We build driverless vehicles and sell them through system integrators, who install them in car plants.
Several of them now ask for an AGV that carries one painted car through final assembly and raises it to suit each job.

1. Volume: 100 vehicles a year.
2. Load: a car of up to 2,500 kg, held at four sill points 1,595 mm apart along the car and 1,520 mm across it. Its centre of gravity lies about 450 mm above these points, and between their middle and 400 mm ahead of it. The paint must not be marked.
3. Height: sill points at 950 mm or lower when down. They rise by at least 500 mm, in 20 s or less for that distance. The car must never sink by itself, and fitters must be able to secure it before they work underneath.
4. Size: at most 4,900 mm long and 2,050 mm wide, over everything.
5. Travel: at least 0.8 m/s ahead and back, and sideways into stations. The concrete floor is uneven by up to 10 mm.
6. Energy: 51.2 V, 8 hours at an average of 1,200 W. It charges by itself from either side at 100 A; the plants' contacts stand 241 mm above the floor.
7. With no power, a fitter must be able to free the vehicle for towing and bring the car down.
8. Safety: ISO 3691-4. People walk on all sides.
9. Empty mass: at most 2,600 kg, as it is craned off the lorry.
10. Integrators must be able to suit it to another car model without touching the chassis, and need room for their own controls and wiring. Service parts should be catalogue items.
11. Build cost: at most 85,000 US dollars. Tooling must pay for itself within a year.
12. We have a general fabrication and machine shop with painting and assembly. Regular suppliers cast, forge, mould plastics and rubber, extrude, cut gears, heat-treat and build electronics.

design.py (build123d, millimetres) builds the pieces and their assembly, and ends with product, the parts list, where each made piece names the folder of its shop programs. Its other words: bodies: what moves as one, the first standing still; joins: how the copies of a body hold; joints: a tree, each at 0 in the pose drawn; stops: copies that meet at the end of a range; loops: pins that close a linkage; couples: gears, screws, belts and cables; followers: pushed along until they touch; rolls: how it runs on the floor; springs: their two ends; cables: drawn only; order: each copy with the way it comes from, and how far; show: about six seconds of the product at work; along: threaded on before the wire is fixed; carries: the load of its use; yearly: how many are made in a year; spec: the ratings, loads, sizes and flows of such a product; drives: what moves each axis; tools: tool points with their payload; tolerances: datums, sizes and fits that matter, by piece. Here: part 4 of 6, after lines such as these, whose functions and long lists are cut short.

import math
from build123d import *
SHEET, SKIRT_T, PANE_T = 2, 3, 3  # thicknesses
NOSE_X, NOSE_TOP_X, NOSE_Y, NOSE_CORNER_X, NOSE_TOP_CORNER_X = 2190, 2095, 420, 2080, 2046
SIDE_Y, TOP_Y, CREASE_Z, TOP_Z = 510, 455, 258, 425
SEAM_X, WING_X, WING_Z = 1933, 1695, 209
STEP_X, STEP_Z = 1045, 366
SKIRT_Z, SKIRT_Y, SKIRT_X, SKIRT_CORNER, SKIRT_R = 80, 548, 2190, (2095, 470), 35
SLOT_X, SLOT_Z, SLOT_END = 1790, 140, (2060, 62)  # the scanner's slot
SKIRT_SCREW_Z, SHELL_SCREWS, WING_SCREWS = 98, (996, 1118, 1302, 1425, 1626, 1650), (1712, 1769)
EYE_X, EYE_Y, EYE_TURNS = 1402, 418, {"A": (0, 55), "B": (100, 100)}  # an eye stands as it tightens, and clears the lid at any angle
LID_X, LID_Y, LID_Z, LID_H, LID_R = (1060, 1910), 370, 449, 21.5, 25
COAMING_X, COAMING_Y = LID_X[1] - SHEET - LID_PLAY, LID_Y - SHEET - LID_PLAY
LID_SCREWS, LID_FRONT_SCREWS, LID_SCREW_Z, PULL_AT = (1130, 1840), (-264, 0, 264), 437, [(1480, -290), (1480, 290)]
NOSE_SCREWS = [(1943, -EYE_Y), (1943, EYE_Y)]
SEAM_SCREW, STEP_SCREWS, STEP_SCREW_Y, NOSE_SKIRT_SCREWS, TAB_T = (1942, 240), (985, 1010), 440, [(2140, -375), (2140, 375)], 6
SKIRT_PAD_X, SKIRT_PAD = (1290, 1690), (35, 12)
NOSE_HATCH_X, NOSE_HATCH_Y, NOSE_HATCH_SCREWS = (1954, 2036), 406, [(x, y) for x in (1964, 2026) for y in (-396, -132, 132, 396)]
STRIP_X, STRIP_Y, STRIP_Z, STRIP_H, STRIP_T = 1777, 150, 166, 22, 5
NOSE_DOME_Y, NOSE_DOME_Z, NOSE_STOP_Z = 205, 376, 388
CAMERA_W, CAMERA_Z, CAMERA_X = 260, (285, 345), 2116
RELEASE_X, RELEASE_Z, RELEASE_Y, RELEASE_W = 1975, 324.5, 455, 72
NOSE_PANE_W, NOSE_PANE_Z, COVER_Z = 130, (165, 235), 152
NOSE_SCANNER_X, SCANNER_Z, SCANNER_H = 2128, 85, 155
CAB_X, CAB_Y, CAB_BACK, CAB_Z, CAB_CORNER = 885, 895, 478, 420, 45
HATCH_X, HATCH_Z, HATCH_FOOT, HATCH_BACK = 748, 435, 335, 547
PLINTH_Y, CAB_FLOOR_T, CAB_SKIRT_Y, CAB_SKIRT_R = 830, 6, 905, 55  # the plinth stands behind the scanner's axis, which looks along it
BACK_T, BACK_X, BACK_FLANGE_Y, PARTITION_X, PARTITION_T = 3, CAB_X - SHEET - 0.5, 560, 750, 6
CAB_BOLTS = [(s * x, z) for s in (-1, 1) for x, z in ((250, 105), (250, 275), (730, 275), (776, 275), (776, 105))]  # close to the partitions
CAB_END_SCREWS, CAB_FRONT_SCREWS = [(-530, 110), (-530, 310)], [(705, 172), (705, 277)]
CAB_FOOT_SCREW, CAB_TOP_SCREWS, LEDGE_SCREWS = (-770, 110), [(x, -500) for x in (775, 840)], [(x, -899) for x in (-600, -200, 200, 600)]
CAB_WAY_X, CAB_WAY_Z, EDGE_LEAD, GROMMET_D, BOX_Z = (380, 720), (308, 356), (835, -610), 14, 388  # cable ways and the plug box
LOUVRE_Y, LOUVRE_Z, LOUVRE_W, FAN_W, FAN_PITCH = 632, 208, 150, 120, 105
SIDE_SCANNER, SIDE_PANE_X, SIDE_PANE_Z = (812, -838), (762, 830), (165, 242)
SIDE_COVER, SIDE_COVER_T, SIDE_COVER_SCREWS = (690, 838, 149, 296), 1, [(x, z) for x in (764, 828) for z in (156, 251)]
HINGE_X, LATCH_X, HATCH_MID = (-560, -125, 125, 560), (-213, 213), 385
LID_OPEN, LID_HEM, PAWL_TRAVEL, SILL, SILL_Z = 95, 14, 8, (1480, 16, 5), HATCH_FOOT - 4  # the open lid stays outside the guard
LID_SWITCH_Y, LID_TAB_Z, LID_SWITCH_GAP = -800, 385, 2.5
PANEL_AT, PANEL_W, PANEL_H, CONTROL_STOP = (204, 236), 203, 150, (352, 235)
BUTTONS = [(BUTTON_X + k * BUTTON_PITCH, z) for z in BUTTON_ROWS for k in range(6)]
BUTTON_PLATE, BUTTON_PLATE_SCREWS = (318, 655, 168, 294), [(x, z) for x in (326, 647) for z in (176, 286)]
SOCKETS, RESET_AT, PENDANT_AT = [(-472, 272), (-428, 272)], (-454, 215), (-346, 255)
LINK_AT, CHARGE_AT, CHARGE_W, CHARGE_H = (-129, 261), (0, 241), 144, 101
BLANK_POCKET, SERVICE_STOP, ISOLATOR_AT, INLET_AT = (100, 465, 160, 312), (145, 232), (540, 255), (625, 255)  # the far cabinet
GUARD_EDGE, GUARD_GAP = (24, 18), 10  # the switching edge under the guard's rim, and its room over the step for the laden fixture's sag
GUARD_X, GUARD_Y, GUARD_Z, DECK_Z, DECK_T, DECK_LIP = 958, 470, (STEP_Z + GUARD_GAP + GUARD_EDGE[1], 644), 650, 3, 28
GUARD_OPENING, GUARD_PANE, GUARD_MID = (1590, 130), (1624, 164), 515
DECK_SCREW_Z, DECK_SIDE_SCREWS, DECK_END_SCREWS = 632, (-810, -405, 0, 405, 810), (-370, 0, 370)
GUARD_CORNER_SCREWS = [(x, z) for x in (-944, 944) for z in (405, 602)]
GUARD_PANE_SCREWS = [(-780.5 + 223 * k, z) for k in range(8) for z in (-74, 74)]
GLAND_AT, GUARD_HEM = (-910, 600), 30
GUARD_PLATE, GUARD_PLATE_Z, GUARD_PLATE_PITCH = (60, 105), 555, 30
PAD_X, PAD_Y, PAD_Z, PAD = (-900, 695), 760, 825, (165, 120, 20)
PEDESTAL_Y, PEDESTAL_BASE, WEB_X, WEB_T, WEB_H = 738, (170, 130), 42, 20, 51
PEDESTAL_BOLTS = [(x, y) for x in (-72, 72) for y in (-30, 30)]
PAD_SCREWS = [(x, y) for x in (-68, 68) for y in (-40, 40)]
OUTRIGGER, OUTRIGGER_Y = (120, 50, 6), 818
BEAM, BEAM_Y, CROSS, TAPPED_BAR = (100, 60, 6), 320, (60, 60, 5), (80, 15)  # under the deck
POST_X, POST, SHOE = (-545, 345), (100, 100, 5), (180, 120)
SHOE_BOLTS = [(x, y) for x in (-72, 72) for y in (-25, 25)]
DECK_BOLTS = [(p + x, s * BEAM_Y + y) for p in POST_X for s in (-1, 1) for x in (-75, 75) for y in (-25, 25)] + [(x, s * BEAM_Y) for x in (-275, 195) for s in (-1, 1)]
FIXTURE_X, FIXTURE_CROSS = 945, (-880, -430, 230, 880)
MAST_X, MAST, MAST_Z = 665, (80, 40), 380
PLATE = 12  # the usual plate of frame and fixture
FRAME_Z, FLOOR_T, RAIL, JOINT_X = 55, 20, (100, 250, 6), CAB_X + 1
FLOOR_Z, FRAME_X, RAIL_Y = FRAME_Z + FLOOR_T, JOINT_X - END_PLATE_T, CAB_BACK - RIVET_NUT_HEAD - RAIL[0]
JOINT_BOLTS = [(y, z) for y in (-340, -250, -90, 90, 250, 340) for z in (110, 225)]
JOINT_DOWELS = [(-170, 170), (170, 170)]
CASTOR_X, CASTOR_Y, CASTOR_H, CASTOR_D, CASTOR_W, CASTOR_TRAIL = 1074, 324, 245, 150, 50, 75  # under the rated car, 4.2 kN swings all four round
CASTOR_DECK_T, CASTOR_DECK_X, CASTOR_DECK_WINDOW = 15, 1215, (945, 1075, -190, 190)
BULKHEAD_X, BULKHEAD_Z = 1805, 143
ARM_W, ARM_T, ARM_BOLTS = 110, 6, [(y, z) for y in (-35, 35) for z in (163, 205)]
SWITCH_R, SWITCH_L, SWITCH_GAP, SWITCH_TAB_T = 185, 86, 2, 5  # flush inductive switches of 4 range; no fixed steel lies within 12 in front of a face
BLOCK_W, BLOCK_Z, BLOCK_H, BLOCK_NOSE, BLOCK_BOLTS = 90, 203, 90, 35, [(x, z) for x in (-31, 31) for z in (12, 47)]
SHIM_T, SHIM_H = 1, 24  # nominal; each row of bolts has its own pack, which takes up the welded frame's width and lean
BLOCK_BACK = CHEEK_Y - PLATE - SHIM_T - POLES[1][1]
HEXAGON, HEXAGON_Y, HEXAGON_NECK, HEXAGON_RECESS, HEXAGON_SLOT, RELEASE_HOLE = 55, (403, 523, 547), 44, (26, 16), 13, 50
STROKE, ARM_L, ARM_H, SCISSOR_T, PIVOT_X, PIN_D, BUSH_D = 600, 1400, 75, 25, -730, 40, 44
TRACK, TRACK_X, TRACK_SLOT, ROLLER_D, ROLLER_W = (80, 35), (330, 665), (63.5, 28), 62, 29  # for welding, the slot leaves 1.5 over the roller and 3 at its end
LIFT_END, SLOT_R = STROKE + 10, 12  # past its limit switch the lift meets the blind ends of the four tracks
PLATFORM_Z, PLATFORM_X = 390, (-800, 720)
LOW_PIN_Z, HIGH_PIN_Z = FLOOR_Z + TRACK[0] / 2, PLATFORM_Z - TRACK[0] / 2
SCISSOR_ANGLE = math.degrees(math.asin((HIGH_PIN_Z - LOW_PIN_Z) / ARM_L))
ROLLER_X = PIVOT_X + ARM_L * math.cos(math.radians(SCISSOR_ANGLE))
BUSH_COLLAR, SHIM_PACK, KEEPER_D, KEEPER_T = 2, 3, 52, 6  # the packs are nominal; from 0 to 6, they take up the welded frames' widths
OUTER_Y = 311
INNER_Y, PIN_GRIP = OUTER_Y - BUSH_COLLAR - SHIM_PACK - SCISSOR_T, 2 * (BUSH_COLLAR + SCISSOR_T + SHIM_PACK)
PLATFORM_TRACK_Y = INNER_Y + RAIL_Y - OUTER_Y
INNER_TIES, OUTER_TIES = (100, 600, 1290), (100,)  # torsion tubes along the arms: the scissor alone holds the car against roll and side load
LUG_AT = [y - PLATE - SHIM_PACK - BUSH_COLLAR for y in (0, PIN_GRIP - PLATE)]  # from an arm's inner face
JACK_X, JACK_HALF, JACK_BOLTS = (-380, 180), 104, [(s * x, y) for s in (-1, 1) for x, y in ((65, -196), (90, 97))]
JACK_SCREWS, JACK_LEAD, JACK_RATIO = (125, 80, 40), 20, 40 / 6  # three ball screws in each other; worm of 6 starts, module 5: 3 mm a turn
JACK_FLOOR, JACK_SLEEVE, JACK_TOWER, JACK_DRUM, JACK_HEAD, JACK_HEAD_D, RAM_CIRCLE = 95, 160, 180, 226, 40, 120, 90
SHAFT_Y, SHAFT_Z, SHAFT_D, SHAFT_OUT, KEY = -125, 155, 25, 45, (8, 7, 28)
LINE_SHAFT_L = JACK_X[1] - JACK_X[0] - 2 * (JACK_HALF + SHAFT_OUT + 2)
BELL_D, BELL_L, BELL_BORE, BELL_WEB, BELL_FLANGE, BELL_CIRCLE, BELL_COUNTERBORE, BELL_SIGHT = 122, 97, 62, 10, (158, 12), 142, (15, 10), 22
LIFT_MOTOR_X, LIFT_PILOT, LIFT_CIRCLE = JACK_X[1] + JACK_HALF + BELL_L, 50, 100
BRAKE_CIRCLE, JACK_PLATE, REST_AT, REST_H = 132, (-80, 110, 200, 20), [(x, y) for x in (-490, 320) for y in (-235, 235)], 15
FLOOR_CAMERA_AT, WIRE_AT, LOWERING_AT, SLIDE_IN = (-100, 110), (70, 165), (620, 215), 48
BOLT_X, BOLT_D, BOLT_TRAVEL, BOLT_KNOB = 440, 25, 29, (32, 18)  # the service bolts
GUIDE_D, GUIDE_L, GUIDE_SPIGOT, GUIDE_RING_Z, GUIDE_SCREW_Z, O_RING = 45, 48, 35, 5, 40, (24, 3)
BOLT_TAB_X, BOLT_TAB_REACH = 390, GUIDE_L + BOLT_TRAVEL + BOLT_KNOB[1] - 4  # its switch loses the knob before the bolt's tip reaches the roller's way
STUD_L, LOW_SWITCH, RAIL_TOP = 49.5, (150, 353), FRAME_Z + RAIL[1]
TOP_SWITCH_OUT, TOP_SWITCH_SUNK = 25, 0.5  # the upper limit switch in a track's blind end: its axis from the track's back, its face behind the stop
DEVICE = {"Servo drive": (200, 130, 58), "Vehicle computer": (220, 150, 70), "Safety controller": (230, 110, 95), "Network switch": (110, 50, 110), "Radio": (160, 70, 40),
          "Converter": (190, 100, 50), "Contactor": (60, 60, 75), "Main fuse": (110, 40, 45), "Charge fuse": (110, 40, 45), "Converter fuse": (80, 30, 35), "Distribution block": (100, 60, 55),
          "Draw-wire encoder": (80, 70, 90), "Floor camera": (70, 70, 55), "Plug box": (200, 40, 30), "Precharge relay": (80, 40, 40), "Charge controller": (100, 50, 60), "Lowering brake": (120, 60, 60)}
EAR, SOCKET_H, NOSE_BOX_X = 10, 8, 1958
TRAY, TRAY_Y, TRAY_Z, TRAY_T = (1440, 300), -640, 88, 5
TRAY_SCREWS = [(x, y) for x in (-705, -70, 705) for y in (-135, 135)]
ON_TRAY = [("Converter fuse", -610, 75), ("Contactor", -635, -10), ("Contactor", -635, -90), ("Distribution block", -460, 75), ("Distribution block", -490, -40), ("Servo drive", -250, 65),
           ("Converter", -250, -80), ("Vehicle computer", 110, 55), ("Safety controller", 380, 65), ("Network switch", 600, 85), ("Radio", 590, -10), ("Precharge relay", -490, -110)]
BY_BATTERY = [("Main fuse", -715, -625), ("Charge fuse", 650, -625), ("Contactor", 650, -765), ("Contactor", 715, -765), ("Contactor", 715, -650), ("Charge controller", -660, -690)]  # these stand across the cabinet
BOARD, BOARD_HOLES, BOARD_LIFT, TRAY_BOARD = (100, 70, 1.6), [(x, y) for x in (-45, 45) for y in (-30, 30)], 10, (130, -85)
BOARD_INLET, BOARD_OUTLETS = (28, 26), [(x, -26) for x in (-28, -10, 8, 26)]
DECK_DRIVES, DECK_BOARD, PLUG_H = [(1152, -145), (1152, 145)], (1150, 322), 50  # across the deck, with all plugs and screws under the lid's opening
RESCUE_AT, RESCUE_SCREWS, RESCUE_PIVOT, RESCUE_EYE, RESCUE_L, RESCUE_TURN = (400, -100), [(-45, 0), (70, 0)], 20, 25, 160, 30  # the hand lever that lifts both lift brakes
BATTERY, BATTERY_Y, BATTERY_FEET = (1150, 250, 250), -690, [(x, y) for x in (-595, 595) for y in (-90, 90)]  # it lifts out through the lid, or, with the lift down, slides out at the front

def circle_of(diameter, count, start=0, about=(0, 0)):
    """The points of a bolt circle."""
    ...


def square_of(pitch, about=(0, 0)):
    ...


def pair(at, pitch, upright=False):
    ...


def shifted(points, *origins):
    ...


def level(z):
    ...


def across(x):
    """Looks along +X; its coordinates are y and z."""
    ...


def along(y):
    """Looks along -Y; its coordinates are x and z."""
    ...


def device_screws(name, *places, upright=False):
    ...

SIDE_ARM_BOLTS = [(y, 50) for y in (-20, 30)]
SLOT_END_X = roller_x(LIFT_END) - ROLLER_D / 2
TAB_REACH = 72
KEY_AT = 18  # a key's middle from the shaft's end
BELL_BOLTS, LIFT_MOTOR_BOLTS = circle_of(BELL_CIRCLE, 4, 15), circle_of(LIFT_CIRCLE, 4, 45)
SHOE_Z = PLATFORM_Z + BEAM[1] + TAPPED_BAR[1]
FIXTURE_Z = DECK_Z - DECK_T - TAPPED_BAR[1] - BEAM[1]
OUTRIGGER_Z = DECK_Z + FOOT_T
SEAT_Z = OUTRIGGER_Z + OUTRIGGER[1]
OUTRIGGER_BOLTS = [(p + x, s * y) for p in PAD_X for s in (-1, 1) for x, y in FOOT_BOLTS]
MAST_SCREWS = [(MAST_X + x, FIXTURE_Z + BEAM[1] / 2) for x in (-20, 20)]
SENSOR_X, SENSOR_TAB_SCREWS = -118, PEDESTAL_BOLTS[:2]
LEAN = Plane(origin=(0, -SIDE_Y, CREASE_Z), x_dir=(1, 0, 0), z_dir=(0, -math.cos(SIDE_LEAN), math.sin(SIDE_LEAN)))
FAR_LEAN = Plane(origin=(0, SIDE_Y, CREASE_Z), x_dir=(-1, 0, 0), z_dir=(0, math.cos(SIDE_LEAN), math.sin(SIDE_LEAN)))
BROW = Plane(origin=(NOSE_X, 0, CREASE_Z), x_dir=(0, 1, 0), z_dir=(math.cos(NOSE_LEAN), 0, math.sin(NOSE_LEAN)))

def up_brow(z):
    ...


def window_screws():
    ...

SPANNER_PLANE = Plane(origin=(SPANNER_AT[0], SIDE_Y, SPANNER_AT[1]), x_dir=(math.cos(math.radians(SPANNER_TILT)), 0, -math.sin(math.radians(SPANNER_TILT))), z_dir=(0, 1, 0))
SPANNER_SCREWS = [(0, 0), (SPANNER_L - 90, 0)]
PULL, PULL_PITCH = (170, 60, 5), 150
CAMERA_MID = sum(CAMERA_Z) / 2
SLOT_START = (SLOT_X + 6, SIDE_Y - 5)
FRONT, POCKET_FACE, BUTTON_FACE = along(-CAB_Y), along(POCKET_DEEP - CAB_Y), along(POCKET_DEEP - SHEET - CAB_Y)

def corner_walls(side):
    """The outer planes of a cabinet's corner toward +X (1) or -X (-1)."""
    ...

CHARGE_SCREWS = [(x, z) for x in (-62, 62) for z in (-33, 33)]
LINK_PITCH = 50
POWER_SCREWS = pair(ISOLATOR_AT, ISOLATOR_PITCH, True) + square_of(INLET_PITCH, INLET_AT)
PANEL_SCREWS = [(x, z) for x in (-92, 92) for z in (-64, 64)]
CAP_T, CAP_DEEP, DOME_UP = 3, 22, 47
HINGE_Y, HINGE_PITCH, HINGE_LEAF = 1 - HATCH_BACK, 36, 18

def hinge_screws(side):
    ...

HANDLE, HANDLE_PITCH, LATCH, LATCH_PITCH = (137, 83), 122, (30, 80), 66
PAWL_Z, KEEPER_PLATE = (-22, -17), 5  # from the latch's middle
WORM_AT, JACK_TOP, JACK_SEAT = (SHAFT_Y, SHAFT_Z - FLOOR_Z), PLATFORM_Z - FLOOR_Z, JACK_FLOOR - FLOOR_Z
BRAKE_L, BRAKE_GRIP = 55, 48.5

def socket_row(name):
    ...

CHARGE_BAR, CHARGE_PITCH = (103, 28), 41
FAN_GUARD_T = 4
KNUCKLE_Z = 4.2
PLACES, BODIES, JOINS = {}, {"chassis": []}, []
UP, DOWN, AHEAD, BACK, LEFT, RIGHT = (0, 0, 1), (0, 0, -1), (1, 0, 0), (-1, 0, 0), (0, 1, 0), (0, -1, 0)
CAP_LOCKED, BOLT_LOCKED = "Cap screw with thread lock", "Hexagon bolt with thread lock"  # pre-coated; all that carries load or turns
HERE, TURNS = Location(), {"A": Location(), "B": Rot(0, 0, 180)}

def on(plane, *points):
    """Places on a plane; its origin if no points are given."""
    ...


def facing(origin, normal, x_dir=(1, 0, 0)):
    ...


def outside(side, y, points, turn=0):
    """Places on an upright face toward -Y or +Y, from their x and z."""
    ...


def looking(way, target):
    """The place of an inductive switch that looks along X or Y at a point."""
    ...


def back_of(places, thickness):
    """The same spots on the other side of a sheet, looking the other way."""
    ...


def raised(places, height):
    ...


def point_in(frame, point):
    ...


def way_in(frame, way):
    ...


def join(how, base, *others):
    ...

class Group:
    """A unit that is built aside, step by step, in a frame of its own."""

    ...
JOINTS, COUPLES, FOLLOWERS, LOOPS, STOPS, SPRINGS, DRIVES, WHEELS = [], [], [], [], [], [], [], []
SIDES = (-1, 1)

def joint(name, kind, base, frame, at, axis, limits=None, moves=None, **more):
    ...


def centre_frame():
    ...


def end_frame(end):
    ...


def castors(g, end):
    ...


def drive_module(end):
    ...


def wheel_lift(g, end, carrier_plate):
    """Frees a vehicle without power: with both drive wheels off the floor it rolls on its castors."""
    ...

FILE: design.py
TOP_SWITCH_X = SLOT_END_X - TOP_SWITCH_SUNK
TOP_SWITCH = looking(AHEAD, (TOP_SWITCH_X + SWITCH_GAP, RAIL_Y - TOP_SWITCH_OUT, LOW_PIN_Z))
BOLT_SWITCHES = [looking(AHEAD, (BOLT_X - BOLT_KNOB[0] / 2, s * (PLATFORM_TRACK_Y + BOLT_TAB_REACH), HIGH_PIN_Z)) for s in SIDES]
BOTTOM_SWITCH = Pos(*LOW_SWITCH, PLATFORM_Z - 3 - SWITCH_L) * Rot(180, 0, 0)
COUPLING_AT = JACK_HALF + SHAFT_OUT + 1  # from a jack's axis


def on_shaft(x):
    return Pos(x, SHAFT_Y, SHAFT_Z)


def jack(k):
    """A turn of the wheel lifts by one lead, whichever screw runs; the three are drawn sharing it evenly"""
    g, x, wheel, stages = Group(f"jack {k + 1}"), JACK_X[k], f"jack {k + 1} wheel", [f"jack {k + 1} outer stage", f"jack {k + 1} middle stage"]
    foot, seat = Pos(x, 0, FLOOR_Z), Pos(x, 0, JACK_FLOOR)
    parts = g.unit(("Jack housing", foot), ("Jack worm", on_shaft(x), "lift shaft"), ("Jack outer stage", seat, stages[0]), ("Jack middle stage", seat, stages[1]), ("Jack ram", seat, "lift"),
                   ("Jack head", Pos(x, 0, PLATFORM_Z), "lift"), ("Jack wheel", foot, wheel))
    for n, (stage, copy) in enumerate(zip(stages, parts[2:]), 1):
        joint(stage, "slide", "chassis", seat, (0, 0, 150), UP, [0, round(LIFT_END * n / len(JACK_SCREWS), 1)])
        COUPLES.append({"follows": stage, "drive": [*stages, "lift"][n], "ratio": n / (n + 1), "between": [copy, parts[n + 2]], "unit": True})
    joint(wheel, "hinge", "chassis", foot, (0, 0, WORM_AT[1]), UP)
    COUPLES.append({"follows": wheel, "drive": stages[0], "ratio": 360 * len(JACK_SCREWS) / JACK_LEAD, "between": [parts[6], parts[2]], "unit": True})
    return g, parts[1], parts[6]


def bolt_jack(g, k):
    g.cap(12, 35, on(level(FLOOR_Z + 20), *shifted(JACK_BOLTS, (JACK_X[k], 0))))


def lift_drive(g):
    """The driven jack, the line shaft and all that lies under the scissor. Gives the coupling that waits for the other jack."""
    joint("lift", "slide", "chassis", HERE, (sum(JACK_X) / 2, 0, PLATFORM_Z), UP, [0, LIFT_END])
    STOPS.extend([{"joint": "lift", "at": 0, "between": ["Cross tube-1", "Rest buffer-1"]}, {"joint": "lift", "at": LIFT_END, "between": ["Track roller ring-1", "Platform track-1"]}])
    joint("lift shaft", "hinge", "chassis", on_shaft(0), (0, 0, 0), AHEAD)
    driven, worm, wheel = jack(1)
    drive, seat = Group("lift drive"), facing((JACK_X[1] + JACK_HALF, SHAFT_Y, SHAFT_Z), AHEAD, LEFT)
    drive.put("Bell housing", seat.location)
    motor = drive.unit(("Lift gear motor", seat.offset(BELL_L).location), ("Lift motor shaft", on_shaft(LIFT_MOTOR_X), "lift shaft"), way=AHEAD)
    drive.cap(8, 100, back_of(on(seat.offset(BELL_COUNTERBORE[1]), *LIFT_MOTOR_BOLTS), 0))
    first = drive.one("Shaft coupling", on_shaft(JACK_X[1] + COUPLING_AT), way=BACK, travel=100, body="lift shaft")
    join("clamp", motor[1], first)
    driven.fit(drive, AHEAD, 100)
    for y, z in BELL_BOLTS:  # set in from the side; the driver passes along the motor's flanks
        driven.put(f"{CAP_LOCKED} M8x25", *on(seat.offset(BELL_FLANGE[1]), (y, z)), way=[(27, 0, 0), (0, 4 * y, 4 * z)])
    g.fit(driven)
    bolt_jack(g, 1)
    line, middle = Group("line shaft", body="lift shaft"), sum(JACK_X) / 2
    bar = line.one("Line shaft", on_shaft(middle))
    line.put("Shaft key", *[on_shaft(middle + s * (LINE_SHAFT_L / 2 - KEY_AT)) * Pos(0, 0, SHAFT_D / 2 - 4) for s in SIDES], travel=20)
    far, near = line.one("Shaft coupling", on_shaft(JACK_X[0] + COUPLING_AT), way=BACK, travel=50), line.one("Shaft coupling", on_shaft(JACK_X[1] - COUPLING_AT), way=AHEAD, travel=50)
    join("clamp", bar, far, near)
    join("clamp", worm, first, near)
    g.fit(line, [(-40, 0, 0), (0, 0, 400)])
    COUPLES.append({"follows": "lift shaft", "drive": "jack 2 wheel", "ratio": JACK_RATIO, "between": [worm, wheel], "unit": True})  # the one shaft drives both jacks
    DRIVES.append({"joint": "lift", "by": motor, "rated": 34000, "peak": 50000, "speed": 30, "brake": True})
    g.plug("Rest buffer", on(level(PLATFORM_Z - REST_H), *REST_AT), 30)
    g.switch("Proximity switch", TOP_SWITCH, TOP_SWITCH_X - TRACK_X[0])
    g.put("Safety switch", BOTTOM_SWITCH, travel=30)
    g.plug("Switch nut", [Pos(*LOW_SWITCH, RAIL_TOP + SWITCH_TAB_T)], 90)
    g.device("Draw-wire encoder", FLOOR_Z, WIRE_AT)
    g.device("Floor camera", FLOOR_Z, FLOOR_CAMERA_AT)
    g.device("Lowering brake", FLOOR_Z, LOWERING_AT)
    return far


def braked_jack(g, coupling):
    """It is lowered between the scissor's tubes, and pushed into its coupling."""
    braked, worm, wheel = jack(0)
    face = facing((JACK_X[0] - JACK_HALF, SHAFT_Y, SHAFT_Z), BACK, RIGHT)
    braked.unit(("Lift brake", face.location), ("Lift brake hub", on_shaft(JACK_X[0] - JACK_HALF), "lift shaft"), way=BACK, travel=60)
    braked.cap(6, 60, on(face.offset(BRAKE_GRIP), *circle_of(BRAKE_CIRCLE, 3, 90)))
    join("clamp", worm, coupling)
    g.fit(braked, [(-33, 0, 0), (0, 0, 400)])
    bolt_jack(g, 0)


def arm_places(y, z, angle):
    """The two arms of a pair; Z of each points outboard."""
    along_arm = (math.cos(math.radians(angle)), 0, math.sin(math.radians(angle)))
    return [facing((PIVOT_X, s * y, z), (0, s, 0), along_arm).location for s in SIDES]


INNER_ARMS, OUTER_ARMS = arm_places(INNER_Y, LOW_PIN_Z, SCISSOR_ANGLE), arm_places(OUTER_Y, HIGH_PIN_Z, -SCISSOR_ANGLE)


def pivots(g, places, body, collar, room=32, spare=False):
    """Pins from their heads' places. collar: how far from the head the bush lies that is shimmed; spare: the shims left over go under the keeper."""
    for place in places:
        out = Vector(way_in(place, UP))
        g.put("Pivot shims", place * Pos(0, 0, collar - SHIM_PACK), way=[(0, 0, 600)] if spare else [(-100, 0, 0), (0, 0, 600)], body=body)
        g.put("Pivot pin", place, way=[out * -100, (0, 0, 600)], body=body)
        if spare:
            g.put("Pivot shims", place * Pos(0, 0, PIN_GRIP + 0.4 - SHIM_PACK), way=[out * room, (0, 0, 600)], body=body)
        g.put("Keeper disc", place * Pos(0, 0, PIN_GRIP + 0.3), way=[out * room, (0, 0, 600)], body=body)
        g.put(f"{CAP_LOCKED} M12x25", place * Pos(0, 0, PIN_GRIP + 0.3 + KEEPER_T), way=[out * room, (0, 0, 600)], body=body)


def scissor_half(name, arms, tie, ties_at, half_width):
    g = Group(name, body=name)
    tubes = g.put(tie, *[arms[1] * Pos(at, 0, -2 * half_width) for at in ties_at])
    for place in arms:
        arm = g.one("Scissor arm", place, way=way_in(place, UP))
        join("weld", arm, *tubes)
    for arm, place in zip(BODIES[name][len(tubes):], arms):
        join("glue", arm, *g.plug("Pivot bush", [place, place * Pos(ARM_L / 2, 0)], 30, back=True))  # retaining compound
    return g


def rollers(g, name, arms):
    for k, place in enumerate(arms):
        stud, roller = place * Pos(ARM_L, 0, SCISSOR_T), f"{name} roller {k + 1}"
        g.unit(("Track roller stud", stud, name), ("Track roller ring", stud, roller), way=way_in(place, UP), travel=60)
        g.plug("Roller nut", back_of([stud], SCISSOR_T), 30, body=name)
        joint(roller, "hinge", name, stud, (0, 0, ROLLER_W / 2), UP)


def scissor():
    joint("inner arms", "hinge", "chassis", HERE, (PIVOT_X, 0, LOW_PIN_Z), RIGHT)
    joint("outer arms", "hinge", "inner arms", HERE, ((PIVOT_X + ROLLER_X) / 2, 0, (LOW_PIN_Z + HIGH_PIN_Z) / 2), LEFT)
    LOOPS.append({"between": ["outer arms", "lift"], "at": [PIVOT_X, 0, HIGH_PIN_Z], "axis": list(LEFT)})
    g = Group("scissor")
    g.fit(scissor_half("inner arms", INNER_ARMS, "Inner tie", INNER_TIES, INNER_Y))
    g.fit(scissor_half("outer arms", OUTER_ARMS, "Outer tie", OUTER_TIES, OUTER_Y), [(0, 0, 100), (-300, 0, 0), (0, 0, 400)])
    pivots(g, [arm * Pos(ARM_L / 2, 0, -BUSH_COLLAR) for arm in INNER_ARMS], "inner arms", OUTER_Y - INNER_Y, spare=True)
    rollers(g, "inner arms", INNER_ARMS)
    rollers(g, "outer arms", OUTER_ARMS)
    return g


def ladder(g, beam, z, cross_at, proud=0):
    """Two beams with cross tubes between them, welded."""
    tubes = g.put("Cross tube", *[along(BEAM_Y - BEAM[0] / 2).location * Pos(x, z + proud + CROSS[1] / 2) for x in cross_at])
    beams = [g.one(beam, Pos(0, s * BEAM_Y, z + BEAM[1] / 2), way=(0, s, 0)) for s in SIDES]
    for name in beams:
        join("weld", name, *tubes)
    return beams, tubes


def service_bolt(g, guide, place, name):
    o_ring, = g.plug("Bolt ring", raised([place], GUIDE_RING_Z), 60)
    bolt, = g.plug("Service bolt", [place], 70, body=name)
    screw, = g.plug("Set screw with thread lock", [place * spot for spot in on(across(GUIDE_D / 2), (0, GUIDE_SCREW_Z))], 14)
    joint(name, "slide", "lift", place, (0, 0, GUIDE_L / 2), DOWN, [0, BOLT_TRAVEL], after={"lift": STROKE}, holds_by=[o_ring, bolt])
    STOPS.extend([{"joint": name, "at": 0, "between": [bolt, screw]}, {"joint": name, "at": BOLT_TRAVEL, "between": [bolt, guide]}])


def platform():
    g = Group("platform", body="lift")
    beams, tubes = ladder(g, "Platform beam", PLATFORM_Z, [x + edge + s * CROSS[0] / 2 for x in JACK_X for s, edge in zip(SIDES, JACK_PLATE)])
    for k, x in enumerate(JACK_X):
        join("weld", g.one("Jack plate", Pos(x, 0, PLATFORM_Z + JACK_HEAD)), *tubes[2 * k:2 * k + 2])
    seats, guides = [outside(s, PLATFORM_TRACK_Y, [(BOLT_X, HIGH_PIN_Z)], -90)[0] for s in SIDES], []
    for s, beam, seat in zip(SIDES, beams, seats):
        channel = g.one("Platform track", facing((0, s * PLATFORM_TRACK_Y, HIGH_PIN_Z), (0, -s, 0)).location, way=DOWN)
        join("weld", beam, channel)
        guides += g.plug("Bolt guide", [seat], 30)
        tab = facing((BOLT_TAB_X, s * (PLATFORM_TRACK_Y + BOLT_TAB_REACH), HIGH_PIN_Z), AHEAD, (0, 0, s))
        join("weld", channel, guides[-1], g.one("Bolt switch tab", tab.location, way=(0, s, 0)))
        join("weld", beam, *g.put("Post pad", *[Pos(x, s * BEAM_Y, PLATFORM_Z + BEAM[1]) for x in POST_X]))
        join("weld", beam, *g.put("Pivot lug", *[facing((PIVOT_X, s * (OUTER_Y + y), HIGH_PIN_Z), (0, s, 0), (s, 0, 0)).location for y in LUG_AT], way=DOWN))
    for side, guide, seat, switch in zip(("right", "left"), guides, seats, BOLT_SWITCHES):
        service_bolt(g, guide, seat, f"service bolt {side}")
        g.switch("Safety switch", switch, BOLT_X - BOLT_KNOB[0] / 2 - SWITCH_GAP - BOLT_TAB_X)
    return g


def fixture_frame():
    g = Group("fixture frame", body="lift")
    beams, tubes = ladder(g, "Fixture beam", FIXTURE_Z, FIXTURE_CROSS, TAPPED_BAR[1])
    for s, beam in zip(SIDES, beams):
        join("weld", beam, g.one("Beam cap", Pos(0, s * BEAM_Y, FIXTURE_Z + BEAM[1])))
        for x in POST_X:
            post = g.one("Fixture post", Pos(x, s * BEAM_Y, SHOE_Z + PLATE), way=DOWN)
            join("weld", post, beam, g.one("Post shoe", Pos(x, s * BEAM_Y, SHOE_Z), way=DOWN))
    for s in SIDES:
        g.put("Cable mast", Pos(MAST_X, s * (BEAM_Y + (BEAM[0] + MAST[1]) / 2), MAST_Z), way=(0, s, 0))
        seats = outside(s, BEAM_Y + BEAM[0] / 2 + MAST[1], MAST_SCREWS)
        g.plug("Mast washer", seats)
        g.cap(6, 50, raised(seats, 3))
    return g

def guard():
    g = Group("guard", body="lift")
    lips = [place for s in SIDES for place in outside(s, GUARD_Y - SHEET, [(x, DECK_SCREW_Z) for x in DECK_SIDE_SCREWS])]
    lips += [turn * place for turn in TURNS.values() for place in on(across(GUARD_X - SHEET), *[(y, DECK_SCREW_Z) for y in DECK_END_SCREWS])]
    g.clinch(g.one("Fixture deck"), 5, lips, DECK_T)
    for s, name in zip(SIDES, ("Right guard side", "Left guard side")):
        panel, round_pane = g.aside(name.lower()), outside(s, GUARD_Y, shifted(GUARD_PANE_SCREWS, (0, GUARD_MID)))
        sheet = panel.one(name)
        panel.clinch(sheet, 4, round_pane)
        join("glue", sheet, panel.one("Guard side edge", Pos(0, s * (GUARD_Y - GUARD_EDGE[0] / 2), GUARD_Z[0]), way=DOWN, travel=40))
        panel.through_panel("Cable gland", outside(s, GUARD_Y, [GLAND_AT]))
        g.fit(panel, (0, s, 0))
        g.button(5, 10, outside(s, GUARD_Y, [(x, DECK_SCREW_Z) for x in DECK_SIDE_SCREWS]))
        g.plug("Guard pane", outside(s, GUARD_Y, [(0, GUARD_MID)]))
        g.button(4, 8, raised(round_pane, PANE_T))
    return g


def guard_end(g, end):
    """It goes on after the guard's sides, as its hem reaches under the fixture's beams."""
    panel, corners = g.aside(f"guard end {end}", body="lift"), [p for p in GUARD_CORNER_SCREWS if p[0] > 0]
    sheet = panel.one("Guard end")
    panel.clinch(sheet, 5, [place for s in SIDES for place in outside(s, GUARD_Y - SHEET, corners)])
    spots = on(across(GUARD_X), *pair((0, GUARD_PLATE_Z), GUARD_PLATE_PITCH))
    panel.clinch(sheet, 4, spots)
    panel.plug("Guard end plate", on(across(GUARD_X), (0, GUARD_PLATE_Z)))
    panel.button(4, 8, raised(spots, SHEET))
    join("glue", sheet, panel.one("Guard end edge", Pos(GUARD_X - GUARD_EDGE[0] / 2, 0, GUARD_Z[0]) * Rot(0, 0, 90), way=DOWN, travel=40))
    g.fit(panel, [(40, 0, 0), (0, 0, 400)])
    g.button(5, 10, on(across(GUARD_X), *[(y, DECK_SCREW_Z) for y in DECK_END_SCREWS]), "lift")
    for s in SIDES:
        g.button(5, 8, outside(s, GUARD_Y, corners), "lift")


def outrigger(k):
    g = Group(f"outrigger {k + 1}", Pos(PAD_X[k], 0, 0), "lift")
    middle = OUTRIGGER_Z + OUTRIGGER[1] / 2
    beam = g.one("Outrigger beam", Pos(0, 0, middle))
    join("weld", beam, *g.put("Outrigger foot", Pos(0, 0, DECK_Z), Pos(0, 0, OUTRIGGER_Z) * Rot(180, 0, 0), way=DOWN))
    for s in SIDES:
        join("weld", beam, *g.plug("Outrigger cap", outside(s, OUTRIGGER_Y, [(0, middle)])), g.one("Pedestal seat", Pos(0, s * PEDESTAL_Y, SEAT_Z)))
    for s in SIDES:
        foot = Pos(0, s * PEDESTAL_Y, SEAT_Z + PLATE)
        stand = g.aside(f"pedestal {k + 1} {'left' if s > 0 else 'right'}", foot * Rot(0, 0, 90 - 90 * s))
        base = stand.one("Pedestal base")
        webs = stand.put("Pedestal web", *[across(x - WEB_T / 2).location * Pos(0, PLATE) for x in (-WEB_X, WEB_X)])
        head = Pos(0, PAD_Y - PEDESTAL_Y, PLATE + WEB_H)
        join("weld", base, *webs)
        join("weld", stand.one("Pedestal top", head), *webs)
        stand.put("Sill pad", head * Pos(0, 0, 10))
        stand.screw("Cap screw", 6, 16, [head * Pos(x, y, PAD[2] - 2) for x, y in PAD_SCREWS])
        g.fit(stand)
        tab = SENSOR_TAB_SCREWS if k == 0 else []
        if tab:
            g.put("Sensor tab", foot * Pos(0, 0, PLATE), way=BACK, travel=60)
            g.screw(BOLT_LOCKED, 10, 30, [foot * Pos(x, y, PLATE + 5) for x, y in tab])
            g.through_panel("Body sensor", [foot * Pos(SENSOR_X, 0, PLATE + 5)], 5)
        g.screw(BOLT_LOCKED, 10, 25, [foot * Pos(x, y, PLATE) for x, y in PEDESTAL_BOLTS if (x, y) not in tab])
    return g


def housing_shell(end):
    g = Group(f"shell {end}", TURNS[end])
    cover = g.one("Step cover")
    sides = g.one("Right side shell", way=RIGHT), g.one("Left side shell", way=LEFT)
    coaming = g.one("Lid coaming")
    join("weld", cover, *sides)
    join("weld", coaming, *sides)

    def lid_seats(sheet, places):
        g.clinch(sheet, 5, places)
        join("glue", sheet, *g.plug("Lid washer", places, 10))

    lid_seats(coaming, on(across(COAMING_X), *[(y, LID_SCREW_Z) for y in LID_FRONT_SCREWS]))
    round_panes = on(LEAN, *window_screws()), on(FAR_LEAN, *[(-x, v) for x, v in window_screws()])
    for s, side, places in zip(SIDES, sides, round_panes):
        lid_seats(side, outside(s, COAMING_Y, [(x, LID_SCREW_Z) for x in LID_SCREWS]))
        g.clinch(side, 4, places)
        join("weld", side, g.one("Seam tab", along(s * (SIDE_Y - SHEET) + TAB_T * (s < 0)).location * Pos(*SEAM_SCREW), way=(0, -s, 0), travel=40))
    if end == "B":
        join("weld", sides[1], *g.plug("Spanner holder", on(SPANNER_PLANE)))
        g.plug("Spanner", on(SPANNER_PLANE.offset(10)))
        g.screw("Cap screw", 6, 16, on(SPANNER_PLANE.offset(18), *SPANNER_SCREWS))
    g.plug("End pane", on(LEAN))
    g.plug("End pane", [FAR_LEAN.offset(PANE_T).location * Rot(0, 180, 0)], back=True)
    g.button(4, 8, raised(sum(round_panes, []), PANE_T))
    return g


def nose(end):
    g = Group(f"nose {end}", TURNS[end])
    band = g.one("Nose band")
    floor = g.one("Nose floor", Pos(0, 0, SLOT_Z), way=BACK, travel=600)
    walls = []
    for s in SIDES:
        a, b = (Vector(x, s * y, (SKIRT_Z + SLOT_Z) / 2) for x, y in (SLOT_START, SLOT_END))
        walls.append(g.one("Slot wall", facing((a + b) / 2, (b - a).cross(Vector(UP)), b - a).location, way=DOWN))
    join("weld", floor, band, *walls)
    ledge, spots = g.aside(f"nose skirt {end}"), on(level(SKIRT_Z), *NOSE_SKIRT_SCREWS)
    skirt = ledge.one("Nose skirt", Pos(0, 0, SKIRT_Z - SKIRT_T))
    ledge.clinch(skirt, 5, spots, SKIRT_T)
    g.fit(ledge, DOWN)
    join("weld", skirt, band, *walls)
    brow = g.aside(f"hood {end}")
    hood = brow.one("Nose hood")
    brow.clinch(hood, 4, on(level(TOP_Z), *NOSE_HATCH_SCREWS))
    join("weld", hood, brow.one("Camera pocket", way=BACK), brow.one("Release pocket", way=RIGHT))
    g.fit(brow)
    join("weld", band, hood)
    cover = g.one("Sensor cover", way=AHEAD)
    join("weld", cover, band, hood)
    join("glue", cover, *g.plug("Nose scanner window", back_of(on(across(NOSE_X), (0, sum(NOSE_PANE_Z) / 2)), SHEET), 300))
    for place in (Pos(0, 0, STRIP_Z), Pos(0, 0, STRIP_Z) * Rot(180, 0, 0)):
        join("glue", band, g.one("Light strip", place, way=way_in(place, (0.7, -0.7, 0))))
    g.through_panel("Dome antenna", on(BROW, *[(s * NOSE_DOME_Y, up_brow(NOSE_DOME_Z)) for s in SIDES]))
    g.stop_button(on(BROW, (0, up_brow(NOSE_STOP_Z)))[0])
    g.plug("Depth camera", on(across(CAMERA_X), (0, CAMERA_MID)), 100)
    g.button(4, 8, back_of(on(across(CAMERA_X), *pair((0, CAMERA_MID), 60)), SHEET))
    g.plug("Hexagon grommet", outside(1, RELEASE_Y - SHEET, [(RELEASE_X, RELEASE_Z)]))
    g.put("Nose hatch", Pos(0, 0, TOP_Z))
    g.button(4, 8, on(level(TOP_Z + SHEET), *NOSE_HATCH_SCREWS))
    return g


def end_lid(end):
    g = Group(f"lid {end}", TURNS[end])
    join("weld", g.one("End lid", Pos(0, 0, LID_Z - SHEET)), g.one("Rear lid rim", way=DOWN), g.one("Front lid rim", way=DOWN))
    g.plug("Lid pull", on(level(LID_Z), *PULL_AT))
    g.button(4, 6, back_of(on(level(LID_Z), *shifted(pair((0, 0), PULL_PITCH), *PULL_AT)), SHEET))
    return g


def cabinet_end_screws(x, points=CAB_END_SCREWS):
    return on(across(x), *points) + back_of(on(across(-x), *points), 0)


LID_SWITCH_AT = (TAB_REACH - PARTITION_X, LID_SWITCH_Y)
LID_SWITCH = Pos(*LID_SWITCH_AT, HATCH_Z - SHEET - LID_SWITCH_GAP - SWITCH_L) * Rot(180, 0, 0)


def cabinet_frame(end):
    g = Group(f"cabinet {end}", TURNS[end])
    floor, back = g.one("Cabinet floor", Pos(0, 0, SKIRT_Z - CAB_FLOOR_T)), g.one("Cabinet back")
    g.clinch(floor, 8, on(level(SKIRT_Z), *shifted(BATTERY_FEET, (0, BATTERY_Y))), CAB_FLOOR_T)
    g.clinch(back, 5, on(level(HATCH_Z), *hinge_screws(1)), BACK_T)
    g.clinch(back, 6, cabinet_end_screws(BACK_X), BACK_T)
    join("weld", floor, back, *g.put("Floor tab", *[place for x in (BACK_X - TAB_T, -BACK_X) for place in on(across(x), CAB_FOOT_SCREW)]))
    (x0, y), (x1, _) = CAB_TOP_SCREWS
    join("weld", back, *g.put("Deck tab", *on(level(CAB_Z - SHEET - TAB_T), *pair((0, y), x0 + x1))))
    partitions = g.put("Cabinet partition", across(PARTITION_X).location, across(-PARTITION_X - PARTITION_T).location, way=RIGHT)
    for partition in partitions:
        join("weld", partition, floor, back)
    g.put("Floor grommet", Pos(*EDGE_LEAD, SKIRT_Z - CAB_FLOOR_T), travel=20)
    join("weld", partitions[0], g.one("Skin tab", along(SHEET + PARTITION_T - CAB_Y).location, way=RIGHT))
    join("weld", partitions[1], g.one("Switch tab", Pos(*LID_SWITCH_AT, LID_TAB_Z) * Rot(0, 0, 90)))
    g.put("Lid switch", LID_SWITCH, travel=60)
    g.plug("Switch nut", [Pos(*LID_SWITCH_AT, LID_TAB_Z + 5)], 50)
    inside, ears = along(-CAB_BACK - BACK_T), device_screws("Plug box", (0, BOX_Z))
    g.clinch(back, 5, on(inside, *ears), BACK_T)
    g.plug("Cable entry frame", on(inside, *[(s * sum(CAB_WAY_X) / 2, sum(CAB_WAY_Z) / 2) for s in SIDES]), 20)
    g.plug("Plug box", on(inside, (0, BOX_Z)))
    g.cap(5, 10, on(inside.offset(3), *ears))
    eye = g.aside(f"side scanner {end}")
    top = SCANNER_Z + SCANNER_H
    eye.put("Side scanner arm", Pos(PARTITION_X + PARTITION_T, SIDE_SCANNER[1], top))
    eye.scanner(Pos(*SIDE_SCANNER, SCANNER_Z) * Rot(0, 0, -90), 4)
    g.fit(eye, AHEAD, 200)
    g.cap(6, 10, on(across(PARTITION_X + PARTITION_T + 4), *shifted(SIDE_ARM_BOLTS, (SIDE_SCANNER[1], top))))
    return g, floor


def mounting_plate():
    g = Group("mounting plate", Pos(0, TRAY_Y, 0))
    g.put("Mounting plate", Pos(0, 0, TRAY_Z))
    for name, x, y in ON_TRAY:
        g.device(name, TRAY_Z + TRAY_T, (x, y), screw=8)
    g.board(TRAY_Z + TRAY_T, TRAY_BOARD)
    foot, name = Pos(*RESCUE_AT, TRAY_Z + TRAY_T), "rescue lever"
    parts = g.unit(("Rescue lever base", foot), ("Rescue lever", foot * Pos(0, 0, RESCUE_PIVOT), name), travel=60)
    g.cap(5, 8, on(level(TRAY_Z + TRAY_T + 3), *shifted(RESCUE_SCREWS, RESCUE_AT)))
    joint(name, "hinge", "chassis", g.frame * foot, (0, 0, RESCUE_PIVOT), RIGHT, [0, RESCUE_TURN], holds_by="hand")
    STOPS.extend({"joint": name, "at": at, "between": parts} for at in (0, RESCUE_TURN))
    return g


CONTROLS = ("Key switch", "Key switch", "Selector switch", "Start button", "Jog button", "Reset button", "Power lamp", "Selector switch", None, "Halt button", "Jog button", "Buzzer")


def cabinet_front(end):
    g, operator = Group(f"cabinet front {end}", TURNS[end]), end == "A"
    skin = g.one("Operator skin" if operator else "Service skin")
    g.clinch(skin, 5, on(FRONT, *shifted(CHARGE_SCREWS, CHARGE_AT)))
    sill = g.one("Lid sill", Pos(0, SHEET + SILL[1] / 2 - CAB_Y, SILL_Z))
    join("weld", sill, skin, *g.put("Latch keeper", *[across(x - KEEPER_PLATE / 2).location * Pos(-CAB_Y, SILL_Z) for x in LATCH_X]))
    join("weld", skin, g.one("Cabinet plinth", way=LEFT, travel=500))
    decks = g.one("Right corner deck"), g.one("Left corner deck")
    join("weld", skin, *decks, *[g.one(name, way=LEFT, travel=500) for name in (("Control pocket", "Socket pocket") if operator else ("Blank pocket",))])
    join("glue", sill, g.one("Lid seal", Pos(0, 9 - CAB_Y, SILL_Z)))
    for s, place in ((1, HERE), (-1, Pos(-CAB_X, -CAB_Y) * Rot(0, 0, -90) * Pos(-CAB_X, CAB_Y))):
        corner = g.aside(f"corner {end} {'right' if s > 0 else 'left'}", place)
        cap = corner.one("Corner cap", corner_walls(1)["cap"].location)
        corner.through_panel("Dome antenna", on(corner_walls(1)["cap"].offset(CAP_T + 0.1), (0, DOME_UP)), CAP_T)
        g.fit(corner, way_in(corner_walls(s)["cap"].location, UP), 100)
        join("glue", skin, cap)
        louvre = facing((s * CAB_X, -LOUVRE_Y, LOUVRE_Z), (s, 0, 0), (0, s, 0))
        g.plug("Filter louvre", on(louvre))
        if s < 0:
            g.plug("Cabinet fan", back_of(on(louvre), SHEET))
            g.plug("Fan guard", back_of(on(louvre), SHEET + 25))
            g.cap(4, 40, back_of(on(louvre, *square_of(FAN_PITCH)), SHEET + 25 + FAN_GUARD_T))
        else:
            g.button(4, 10, back_of(on(louvre, *square_of(FAN_PITCH)), SHEET))
    join("glue", skin, *g.plug("Side scanner window", back_of(on(FRONT, (sum(SIDE_PANE_X) / 2, sum(SIDE_PANE_Z) / 2)), SHEET)))
    g.unit(("Charging plate", *on(FRONT, CHARGE_AT)), *[("Charging bar", place) for place in on(FRONT, *pair(CHARGE_AT, CHARGE_PITCH, True))], way=RIGHT, travel=60)
    g.plug("Terminal nut", back_of(on(FRONT, *pair(CHARGE_AT, CHARGE_PITCH, True)), 0), 25)
    g.cap(5, 16, on(FRONT.offset(10), *shifted(CHARGE_SCREWS, CHARGE_AT)))
    g.plug("Optical link", on(FRONT, LINK_AT))
    g.button(4, 8, back_of(on(FRONT, *pair(LINK_AT, LINK_PITCH, True)), SHEET))
    g.plug("Side scanner cover", on(FRONT))
    g.button(3, 4, on(FRONT.offset(SIDE_COVER_T), *SIDE_COVER_SCREWS))
    if not operator:
        g.stop_button(on(POCKET_FACE, SERVICE_STOP)[0])
        g.plug("Battery isolator", on(FRONT, ISOLATOR_AT))
        g.plug("Charging inlet", on(FRONT, INLET_AT))
        g.button(4, 10, back_of(on(FRONT, *POWER_SCREWS), SHEET))
        return g
    join("glue", *g.unit(("Touch panel", *on(POCKET_FACE, PANEL_AT)), ("Touch screen", *on(POCKET_FACE, PANEL_AT)), way=RIGHT, travel=100))
    g.button(4, 8, back_of(on(POCKET_FACE, *shifted(PANEL_SCREWS, PANEL_AT)), SHEET))
    g.clinch("Control pocket-1", 4, on(POCKET_FACE, *BUTTON_PLATE_SCREWS))
    g.plug("Button plate", on(POCKET_FACE))
    g.button(4, 8, on(BUTTON_FACE, *BUTTON_PLATE_SCREWS))
    g.stop_button(on(BUTTON_FACE, CONTROL_STOP)[0])
    g.plug("Button bezel", on(BUTTON_FACE, *[at for name, at in zip(CONTROLS, BUTTONS) if name]))
    for name, at in zip(CONTROLS, BUTTONS):
        if name:
            g.through_panel(name, on(BUTTON_FACE.offset(1), at), SHEET + 1, "Contact block")
        else:
            g.through_panel("Blanking plug", on(BUTTON_FACE, at))
    g.through_panel("Service socket", on(POCKET_FACE, *SOCKETS))
    g.through_panel("Pendant socket", on(POCKET_FACE, PENDANT_AT))
    g.through_panel("Jog button", on(POCKET_FACE, RESET_AT), nut="Contact block")
    return g


def cabinet_lid(g, end):
    """It opens fully once the outrigger above it is lifted. Its weight gives 9 N m, so the hinges' 20 N m hold it at any angle."""
    name, first = f"cabinet lid {end}", {"lift": STROKE}
    lid = g.aside(name, body=name)
    sheet = lid.one("Cabinet lid")
    lid.clinch(sheet, 5, on(level(HATCH_Z), *hinge_screws(-1)))
    lid.plug("Lid handle", on(FRONT, (0, HATCH_MID)))
    for k, place in enumerate(on(FRONT, *[(x, HATCH_MID) for x in LATCH_X]), 1):
        latch = f"latch {end}{k}"
        case, pawl = lid.unit(("Lid latch", place), ("Latch pawl", place, latch), way=RIGHT, travel=60)
        joint(latch, "slide", name, g.frame * place, (0, sum(PAWL_Z) / 2, -14), UP, [0, PAWL_TRAVEL], holds_by=[pawl, case])  # the flush lever that draws it back is not drawn
        STOPS.extend({"joint": latch, "at": at, "between": [pawl, case]} for at in (0, PAWL_TRAVEL))
        first[latch] = PAWL_TRAVEL
    lid.button(4, 6, back_of(on(FRONT, *pair((0, HATCH_MID), HANDLE_PITCH), *[p for x in LATCH_X for p in pair((x, HATCH_MID), LATCH_PITCH, True)]), SHEET))
    g.fit(lid, [(0, -40, 0), (0, 0, 120)])
    for x in HINGE_X:
        leaves = g.unit(("Hinge frame leaf", Pos(x, HINGE_Y, HATCH_Z)), ("Hinge lid leaf", Pos(x, HINGE_Y, HATCH_Z), name), travel=40)
    g.button(5, 10, on(level(HATCH_Z + 2.5), *hinge_screws(-1)), name)
    g.button(5, 10, on(level(HATCH_Z + 2.5), *hinge_screws(1)))
    joint(name, "hinge", "chassis", g.frame, (0, HINGE_Y, HATCH_Z + KNUCKLE_Z), BACK, [0, LID_OPEN], after=first, holds_by=leaves)
    STOPS.append({"joint": name, "at": LID_OPEN, "between": leaves})


def vehicle():
    g = Group("vehicle")
    g.fit(centre_frame())
    for end, turn in TURNS.items():
        g.frame = turn
        g.fit(end_frame(end), AHEAD)
        g.cap(16, 35, back_of(on(across(FRAME_X), *JOINT_BOLTS), 0))
        join("press", f"Frame end plate-{1 + (end == 'B')}", *g.plug("Dowel", on(across(FRAME_X), *JOINT_DOWELS), 40, back=True))
        castors(g, end)
        module, blocks, carrier_plate = drive_module(end)
        g.fit(module, DOWN, 400)
        for x, z in BLOCK_BOLTS[:2]:
            g.put("Block shim", *[place * along(BLOCK_BACK + SHIM_T).location * Pos(0, z) for place in blocks], travel=100)
        g.cap(10, 100, [place * spot for place in blocks for spot in on(along(-BLOCK_NOSE), *BLOCK_BOLTS)])
        g.device("Servo drive", CASTOR_H + CASTOR_DECK_T, *DECK_DRIVES, upright=True)
        g.board(CASTOR_H + CASTOR_DECK_T, DECK_BOARD)
        eye, face = g.aside(f"nose scanner {end}"), across(BULKHEAD_X + PLATE)
        eye.put("Nose scanner arm", Pos(BULKHEAD_X + PLATE, 0, SCANNER_Z + SCANNER_H))
        eye.scanner(Pos(NOSE_SCANNER_X, 0, SCANNER_Z), ARM_T)
        g.fit(eye, AHEAD)
        g.cap(8, 16, on(face.offset(ARM_T), *ARM_BOLTS))
        g.device("Plug box", SCANNER_Z + SCANNER_H + ARM_T, (NOSE_BOX_X, 0))
        wheel_lift(g, end, carrier_plate)
    g.frame = HERE
    coupling = lift_drive(g)
    g.fit(scissor(), [(SLIDE_IN, 0, 0), (0, 0, 600)])
    pivots(g, raised(INNER_ARMS, LUG_AT[0]), "chassis", PLATE + SHIM_PACK)
    braked_jack(g, coupling)
    g.fit(platform(), [(-SLIDE_IN, 0, 0), (0, 0, 600)])
    pivots(g, raised(OUTER_ARMS, LUG_AT[0]), "lift", PLATE + SHIM_PACK, 45)
    g.cap(12, 35, on(level(PLATFORM_Z + JACK_HEAD + JACK_PLATE[3]), *shifted(circle_of(RAM_CIRCLE, 4, 45), *[(x, 0) for x in JACK_X])), "lift")
    g.fit(fixture_frame())
    g.cap(10, 25, on(level(SHOE_Z + PLATE), *shifted(SHOE_BOLTS, *[(x, s * BEAM_Y) for x in POST_X for s in SIDES])), "lift")
    for end, turn in TURNS.items():
        g.frame = turn
        skirts = g.one("Right side skirt", way=RIGHT), g.one("Left side skirt", way=LEFT)
        g.fit(housing_shell(end), [(0, 0, 100), (300, 0, 0), (0, 0, 500)])
        g.fit(nose(end), AHEAD)
        g.plug("Release hexagon", outside(1, HEXAGON_Y[0], [(RELEASE_X, RELEASE_Z)]), 120, body=f"wheel lift {end}")
        g.cap(12, 100, outside(1, HEXAGON_Y[2] - HEXAGON_RECESS[1], [(RELEASE_X, RELEASE_Z)]), f"wheel lift {end}")
        for s in SIDES:
            g.button(6, 16, outside(s, SIDE_Y, [(x, SKIRT_SCREW_Z) for x in SHELL_SCREWS + WING_SCREWS]))
            g.button(5, 8, outside(s, SIDE_Y, [SEAM_SCREW]))
        g.button(6, 16, on(level(TOP_Z), *NOSE_SCREWS))
        g.button(6, 10, on(level(STEP_Z), *[(x, s * STEP_SCREW_Y) for x in STEP_SCREWS for s in SIDES]))
        g.plug("Lifting eye", [Pos(EYE_X, s * EYE_Y, TOP_Z) * Rot(0, 0, angle) for s, angle in zip(SIDES, EYE_TURNS[end])])
        g.fit(end_lid(end), UP, 200)
        for s in SIDES:
            g.button(5, 8, outside(s, LID_Y, [(x, LID_SCREW_Z) for x in LID_SCREWS]))
        g.button(5, 8, on(across(LID_X[1]), *[(y, LID_SCREW_Z) for y in LID_FRONT_SCREWS]))
        for s, skirt in zip(SIDES, skirts):  # the safety edges sit in mounting rails, bonded and screwed, which are not drawn
            join("glue", skirt, g.one("Skirt pad", Pos(0, s * (SKIRT_Y - SKIRT_PAD[0] / 2 - 1), SKIRT_Z), way=(0, s, 0), travel=60))
            join("glue", skirt, g.one("Side safety edge", Pos((JOINT_X + WING_X + 8) / 2, s * SKIRT_Y, SKIRT_Z) * Rot(0, 0, 90 - 90 * s), way=(0, s, 0), travel=60))
        join("glue", f"Nose skirt-{1 + (end == 'B')}", g.one("Nose safety edge", way=DOWN, travel=40))
        g.cap(5, 8, on(level(SKIRT_Z), *NOSE_SKIRT_SCREWS))
    g.frame = HERE
    g.fit(guard())
    g.cap(10, 16, on(level(DECK_Z), *DECK_BOLTS), "lift")
    for end, turn in TURNS.items():
        g.frame = turn
        guard_end(g, end)
    for end, turn in TURNS.items():
        g.frame = turn
        cabinet, floor = cabinet_frame(end)
        g.fit(cabinet, RIGHT)
        g.put(f"{CAP_LOCKED} M10x25", *on(along(-CAB_BACK - BACK_T), *CAB_BOLTS), way=[(0, -110, 0), (0, 0, 450)])
        if end == "A":
            g.put("Plate spacer", *on(level(SKIRT_Z), *shifted(TRAY_SCREWS, (0, TRAY_Y))), travel=60)
            g.fit(mounting_plate(), RIGHT)
            g.put(f"{CAP_LOCKED} M6x20", *on(level(TRAY_Z + TRAY_T), *shifted(TRAY_SCREWS, (0, TRAY_Y))), way=[(0, 0, 30), (0, -500, 0)])
        else:
            for name, *at in BY_BATTERY:
                g.device(name, SKIRT_Z, at, upright=True)
            g.put("Battery", Pos(0, BATTERY_Y, SKIRT_Z), way=RIGHT)
            g.cap(8, 20, on(level(SKIRT_Z + 5), *shifted(BATTERY_FEET, (0, BATTERY_Y))))
        g.fit(cabinet_front(end), RIGHT)
        g.button(6, 10, on(FRONT.offset(SIDE_COVER_T), *CAB_FRONT_SCREWS) + cabinet_end_screws(CAB_X, [*CAB_END_SCREWS, CAB_FOOT_SCREW]))
        g.button(5, 8, on(level(CAB_Z), *[(s * x, y) for x, y in CAB_TOP_SCREWS for s in SIDES]))
        cabinet_lid(g, end)
        join("glue", floor, g.one("Cabinet safety edge", way=DOWN, travel=40))
        g.button(4, 5, on(level(SKIRT_Z), *LEDGE_SCREWS))
    g.frame = HERE
    for k in range(2):
        g.fit(outrigger(k))
    g.cap(12, 35, on(level(OUTRIGGER_Z), *OUTRIGGER_BOLTS), "lift")
    return g.steps


ORDER = vehicle()

# ======== Harness
#
# Rails
#   51.2 V: battery 230 Ah; main fuse 200 A beside it, isolator, two contactors in series, fused 48 V block; 35 mm2 cores. About 25 A on average, 150 A at most.
#   Charging, 100 A: each pair of side contacts and the inlet has a contactor of its own; then charge fuse 125 A, isolator, main fuse; 25 mm2 cores.
#     No contactor has a resistor across it, so an open one leaves its port dead. The charge controller closes the inlet's while its pilot loop is shut, and a flank's
#     while that side's optical link reports a charger; it reads their mirror contacts. The pilot pins part first, so no plug is pulled under load.
#     The controller has two supplies: the 24 V block, and the charger's own 24 V on the inlet's auxiliary pins. So it closes the inlet and wakes a battery that has
#     cut off; with the battery dead or its fuse blown, the charger feeds the rails, and the lift can be raised.
#   Precharge: a relay of its own, in series with 22 ohm, bridges the second contactor for 2 s after the first has closed.
#   24 V, 20 A: converter behind the isolator and its own 20 A fuse; fused 24 V block; feeds computer, safety controller, charge controller, switch, radio and the drives' logic and brakes.
#   3.3 V: made inside each IO board, 0.1 A.
# Loads, their drivers and their cables
#   Traction motors, 37 A, 90 A peak, with brakes: left servo drive of each end; 48 V trunk 2 x 10 mm2; yellow power and feedback cables, which hang in a loop
#     behind the window and go down through the turntable's tube.
#   Steering motors, 10 A, 25 A peak: right servo drive of each end; 48 V link 2 x 4 mm2, two yellow cables. Their safety encoders and limit switches go to the same drive.
#   Lift motor, 48 A, 70 A peak, with brake: servo drive in the operator cabinet; power and feedback cables. Draw-wire encoder and upper limit switch go to the same drive.
#   Second lift brake, 1.7 A: a two-pole output of the safety controller. Both contactors and the precharge relay: an output each, and the mirror contacts are read back.
#   Lowering brake, coil 0.2 A: the lift drive holds it open while it has torque. Without power its resistors load the motor, and with the rescue lever held the rated car
#     sinks at 6 mm/s; let go, the lever sets both brakes again. It stands behind the operator cabinet's front, in reach with the lid at 40 degrees.
#   Fans, 0.2 A: outputs 1 and 2 of the cabinet's IO board. Light strips, 0.4 A: outputs 1 and 2 of each end's IO board.
# Signals
#   CAN: from the computer to the lift drive and to each end's traction drive; links carry it on with 24 V to the steering drive and the IO boards.
#   Safety bus: from the safety controller to the lift and traction drives, and by a link on to each steering drive; it carries the safe stop, and brings back each axis's speed and position.
#   Stop buttons, safety edges, guard edges, scanners, body sensors, the inlet's pilot loop and the two-channel switches of lids, wheel lifts and service bolts:
#     plug box of their nose or cabinet, then a loom to the safety controller.
#   Key switches, resets, pendant socket and the lift's two-channel lower switch: straight to the safety controller. The other buttons and the panel: computer.
#   Depth cameras (active USB leads), floor camera, optical links and the battery's management: each its own cable to the computer. Antennas: each its own coax to the radio.
# What the safety controller does
#   A stop ramps the drives down, then takes their torque off, drops both contactors and cuts the second lift brake; all brakes set.
#   The lift runs only with both lids shut, the guard edges free and all four scanners' fields clear. Each side scanner looks along its whole cabinet, so the fields
#     close round the vehicle; the nooks beside the end housings lie inside them, and a field that was entered needs a reset. A touched guard edge stops the lowering.
#   No scanner sees into a nook, so a reset alone does not clear it: until the vehicle has crept on by 900, with its buzzer sounding, it goes at 0.05 m/s, from which it
#     stops within 6 of a safety edge's 12, and the lift runs only while the pendant's button is held.
#   The lift runs only with both service bolts drawn back. Neither travel nor lift runs unless both wheel lifts are parked. A plug in the inlet bars travel.
#   With the lift off its lower switch, or the wheels steered past 30 degrees, it allows 0.3 m/s.
# Cables are tied to rails, tie bars, tie posts and arms; ties, lugs and plugs are not drawn

CABLES = []
BEND, PULL_BEND = 3.3, 10  # the least radius of a cable and of a pull cable, in diameters
LIVE, RETURN, MOTOR, BUS, LOOM, LEAD, DATA = "#c8281e plastic", "black rubber", "#f0c814 plastic", "#6a3c9c plastic", "#45484d plastic", "#8c9094 plastic", "#2a9a50 plastic"
OVER_TRAY, RAIL_WAY, THIN_WAY, CROSS_WAY, OVER_CARRIER = 270, 320, 332, 344, 402
BACK_LANE, FRONT_LANE, END_LANE = -552, -830, 640  # round the battery, so that it lifts out


def cable(d, finish, *way, frame=HERE, bend=BEND):
    """A cable from corner to corner, with each corner rounded. A body's name among the corners ties those that follow to it."""
    body, corners = "chassis", []
    for item in way:
        if isinstance(item, str):
            body = item
        elif not corners or (Vector(item) - corners[-1][1]).length > 0.1:
            corners.append((body, Vector(item)))
    legs = [(b - a).normalized() for (_, a), (_, b) in zip(corners, corners[1:])]
    through = [(*corners[0], legs[0])]
    for (body, corner), a, b in zip(corners[1:], legs, legs[1:]):
        reach = bend * d * math.tan(math.radians(a.get_angle(b)) / 2)
        through += [(body, corner - a * reach, a), (body, corner + b * reach, b)] if reach > 0.1 else [(body, corner, a)]
    through.append((*corners[-1], legs[-1]))
    CABLES.append({"d": d, "finish": finish, "through": [[body, point_in(frame, point), list(way_in(frame, heading))] for body, point, heading in through]})


def sockets(name, copy=0):
    """The mouths of a device's sockets."""
    return [Vector(point_in(PLACES[name][copy], (x, 0, DEVICE[name][2] + SOCKET_H))) for x in socket_row(name)]


def board_plugs(copy):
    """The inlet and the four outlets of an IO board."""
    return [Vector(point_in(PLACES["IO board"][copy], (*at, BOARD[2] + 9))) for at in (BOARD_INLET, *BOARD_OUTLETS)]


def rise(point, z):
    """A terminal and the corner straight above it."""
    x, y, foot = point
    return [(x, y, foot), (x, y, z)]


def drop(point, z):
    return rise(point, z)[::-1]


def over_plug(socket, d):
    """The height at which a cable can run level, once it has left its plug straight."""
    return socket.Z + PLUG_H + BEND * d


def jumper(d, finish, start, end, z=OVER_TRAY, frame=HERE):
    cable(d, finish, *rise(start, z), *drop(end, z), frame=frame)


def from_behind(plane, at, depth, straight=30):
    """The last two corners of a lead to something that reaches so deep behind a panel."""
    return [plane.from_local_coords((*at, -depth - straight)), plane.from_local_coords((*at, -depth))]


def over_rail(start, slot_x, lane, z):
    """From a socket in the operator cabinet through its back, and along the rail to where lane crosses the frame."""
    y, x = -RAIL_Y - 14 - 11 * lane, math.copysign(788 + 15 * lane, slot_x or start.X)
    slot_x = slot_x or start.X
    return [*rise(start, z), (slot_x, start.Y, z), (slot_x, y, z), (x, y, z)]


def turned_round(corners):
    return [(-x, -y, z) for x, y, z in corners]


FUSE, CONVERTER, COMPUTER, SAFETY, SWITCH, RADIO = (sockets(name) for name in ("Converter fuse", "Converter", "Vehicle computer", "Safety controller", "Network switch", "Radio"))
CONTACTORS, (DC_BLOCK, LOW_BLOCK) = ([sockets(name, k) for k in (0, 1)] for name in ("Contactor", "Distribution block"))
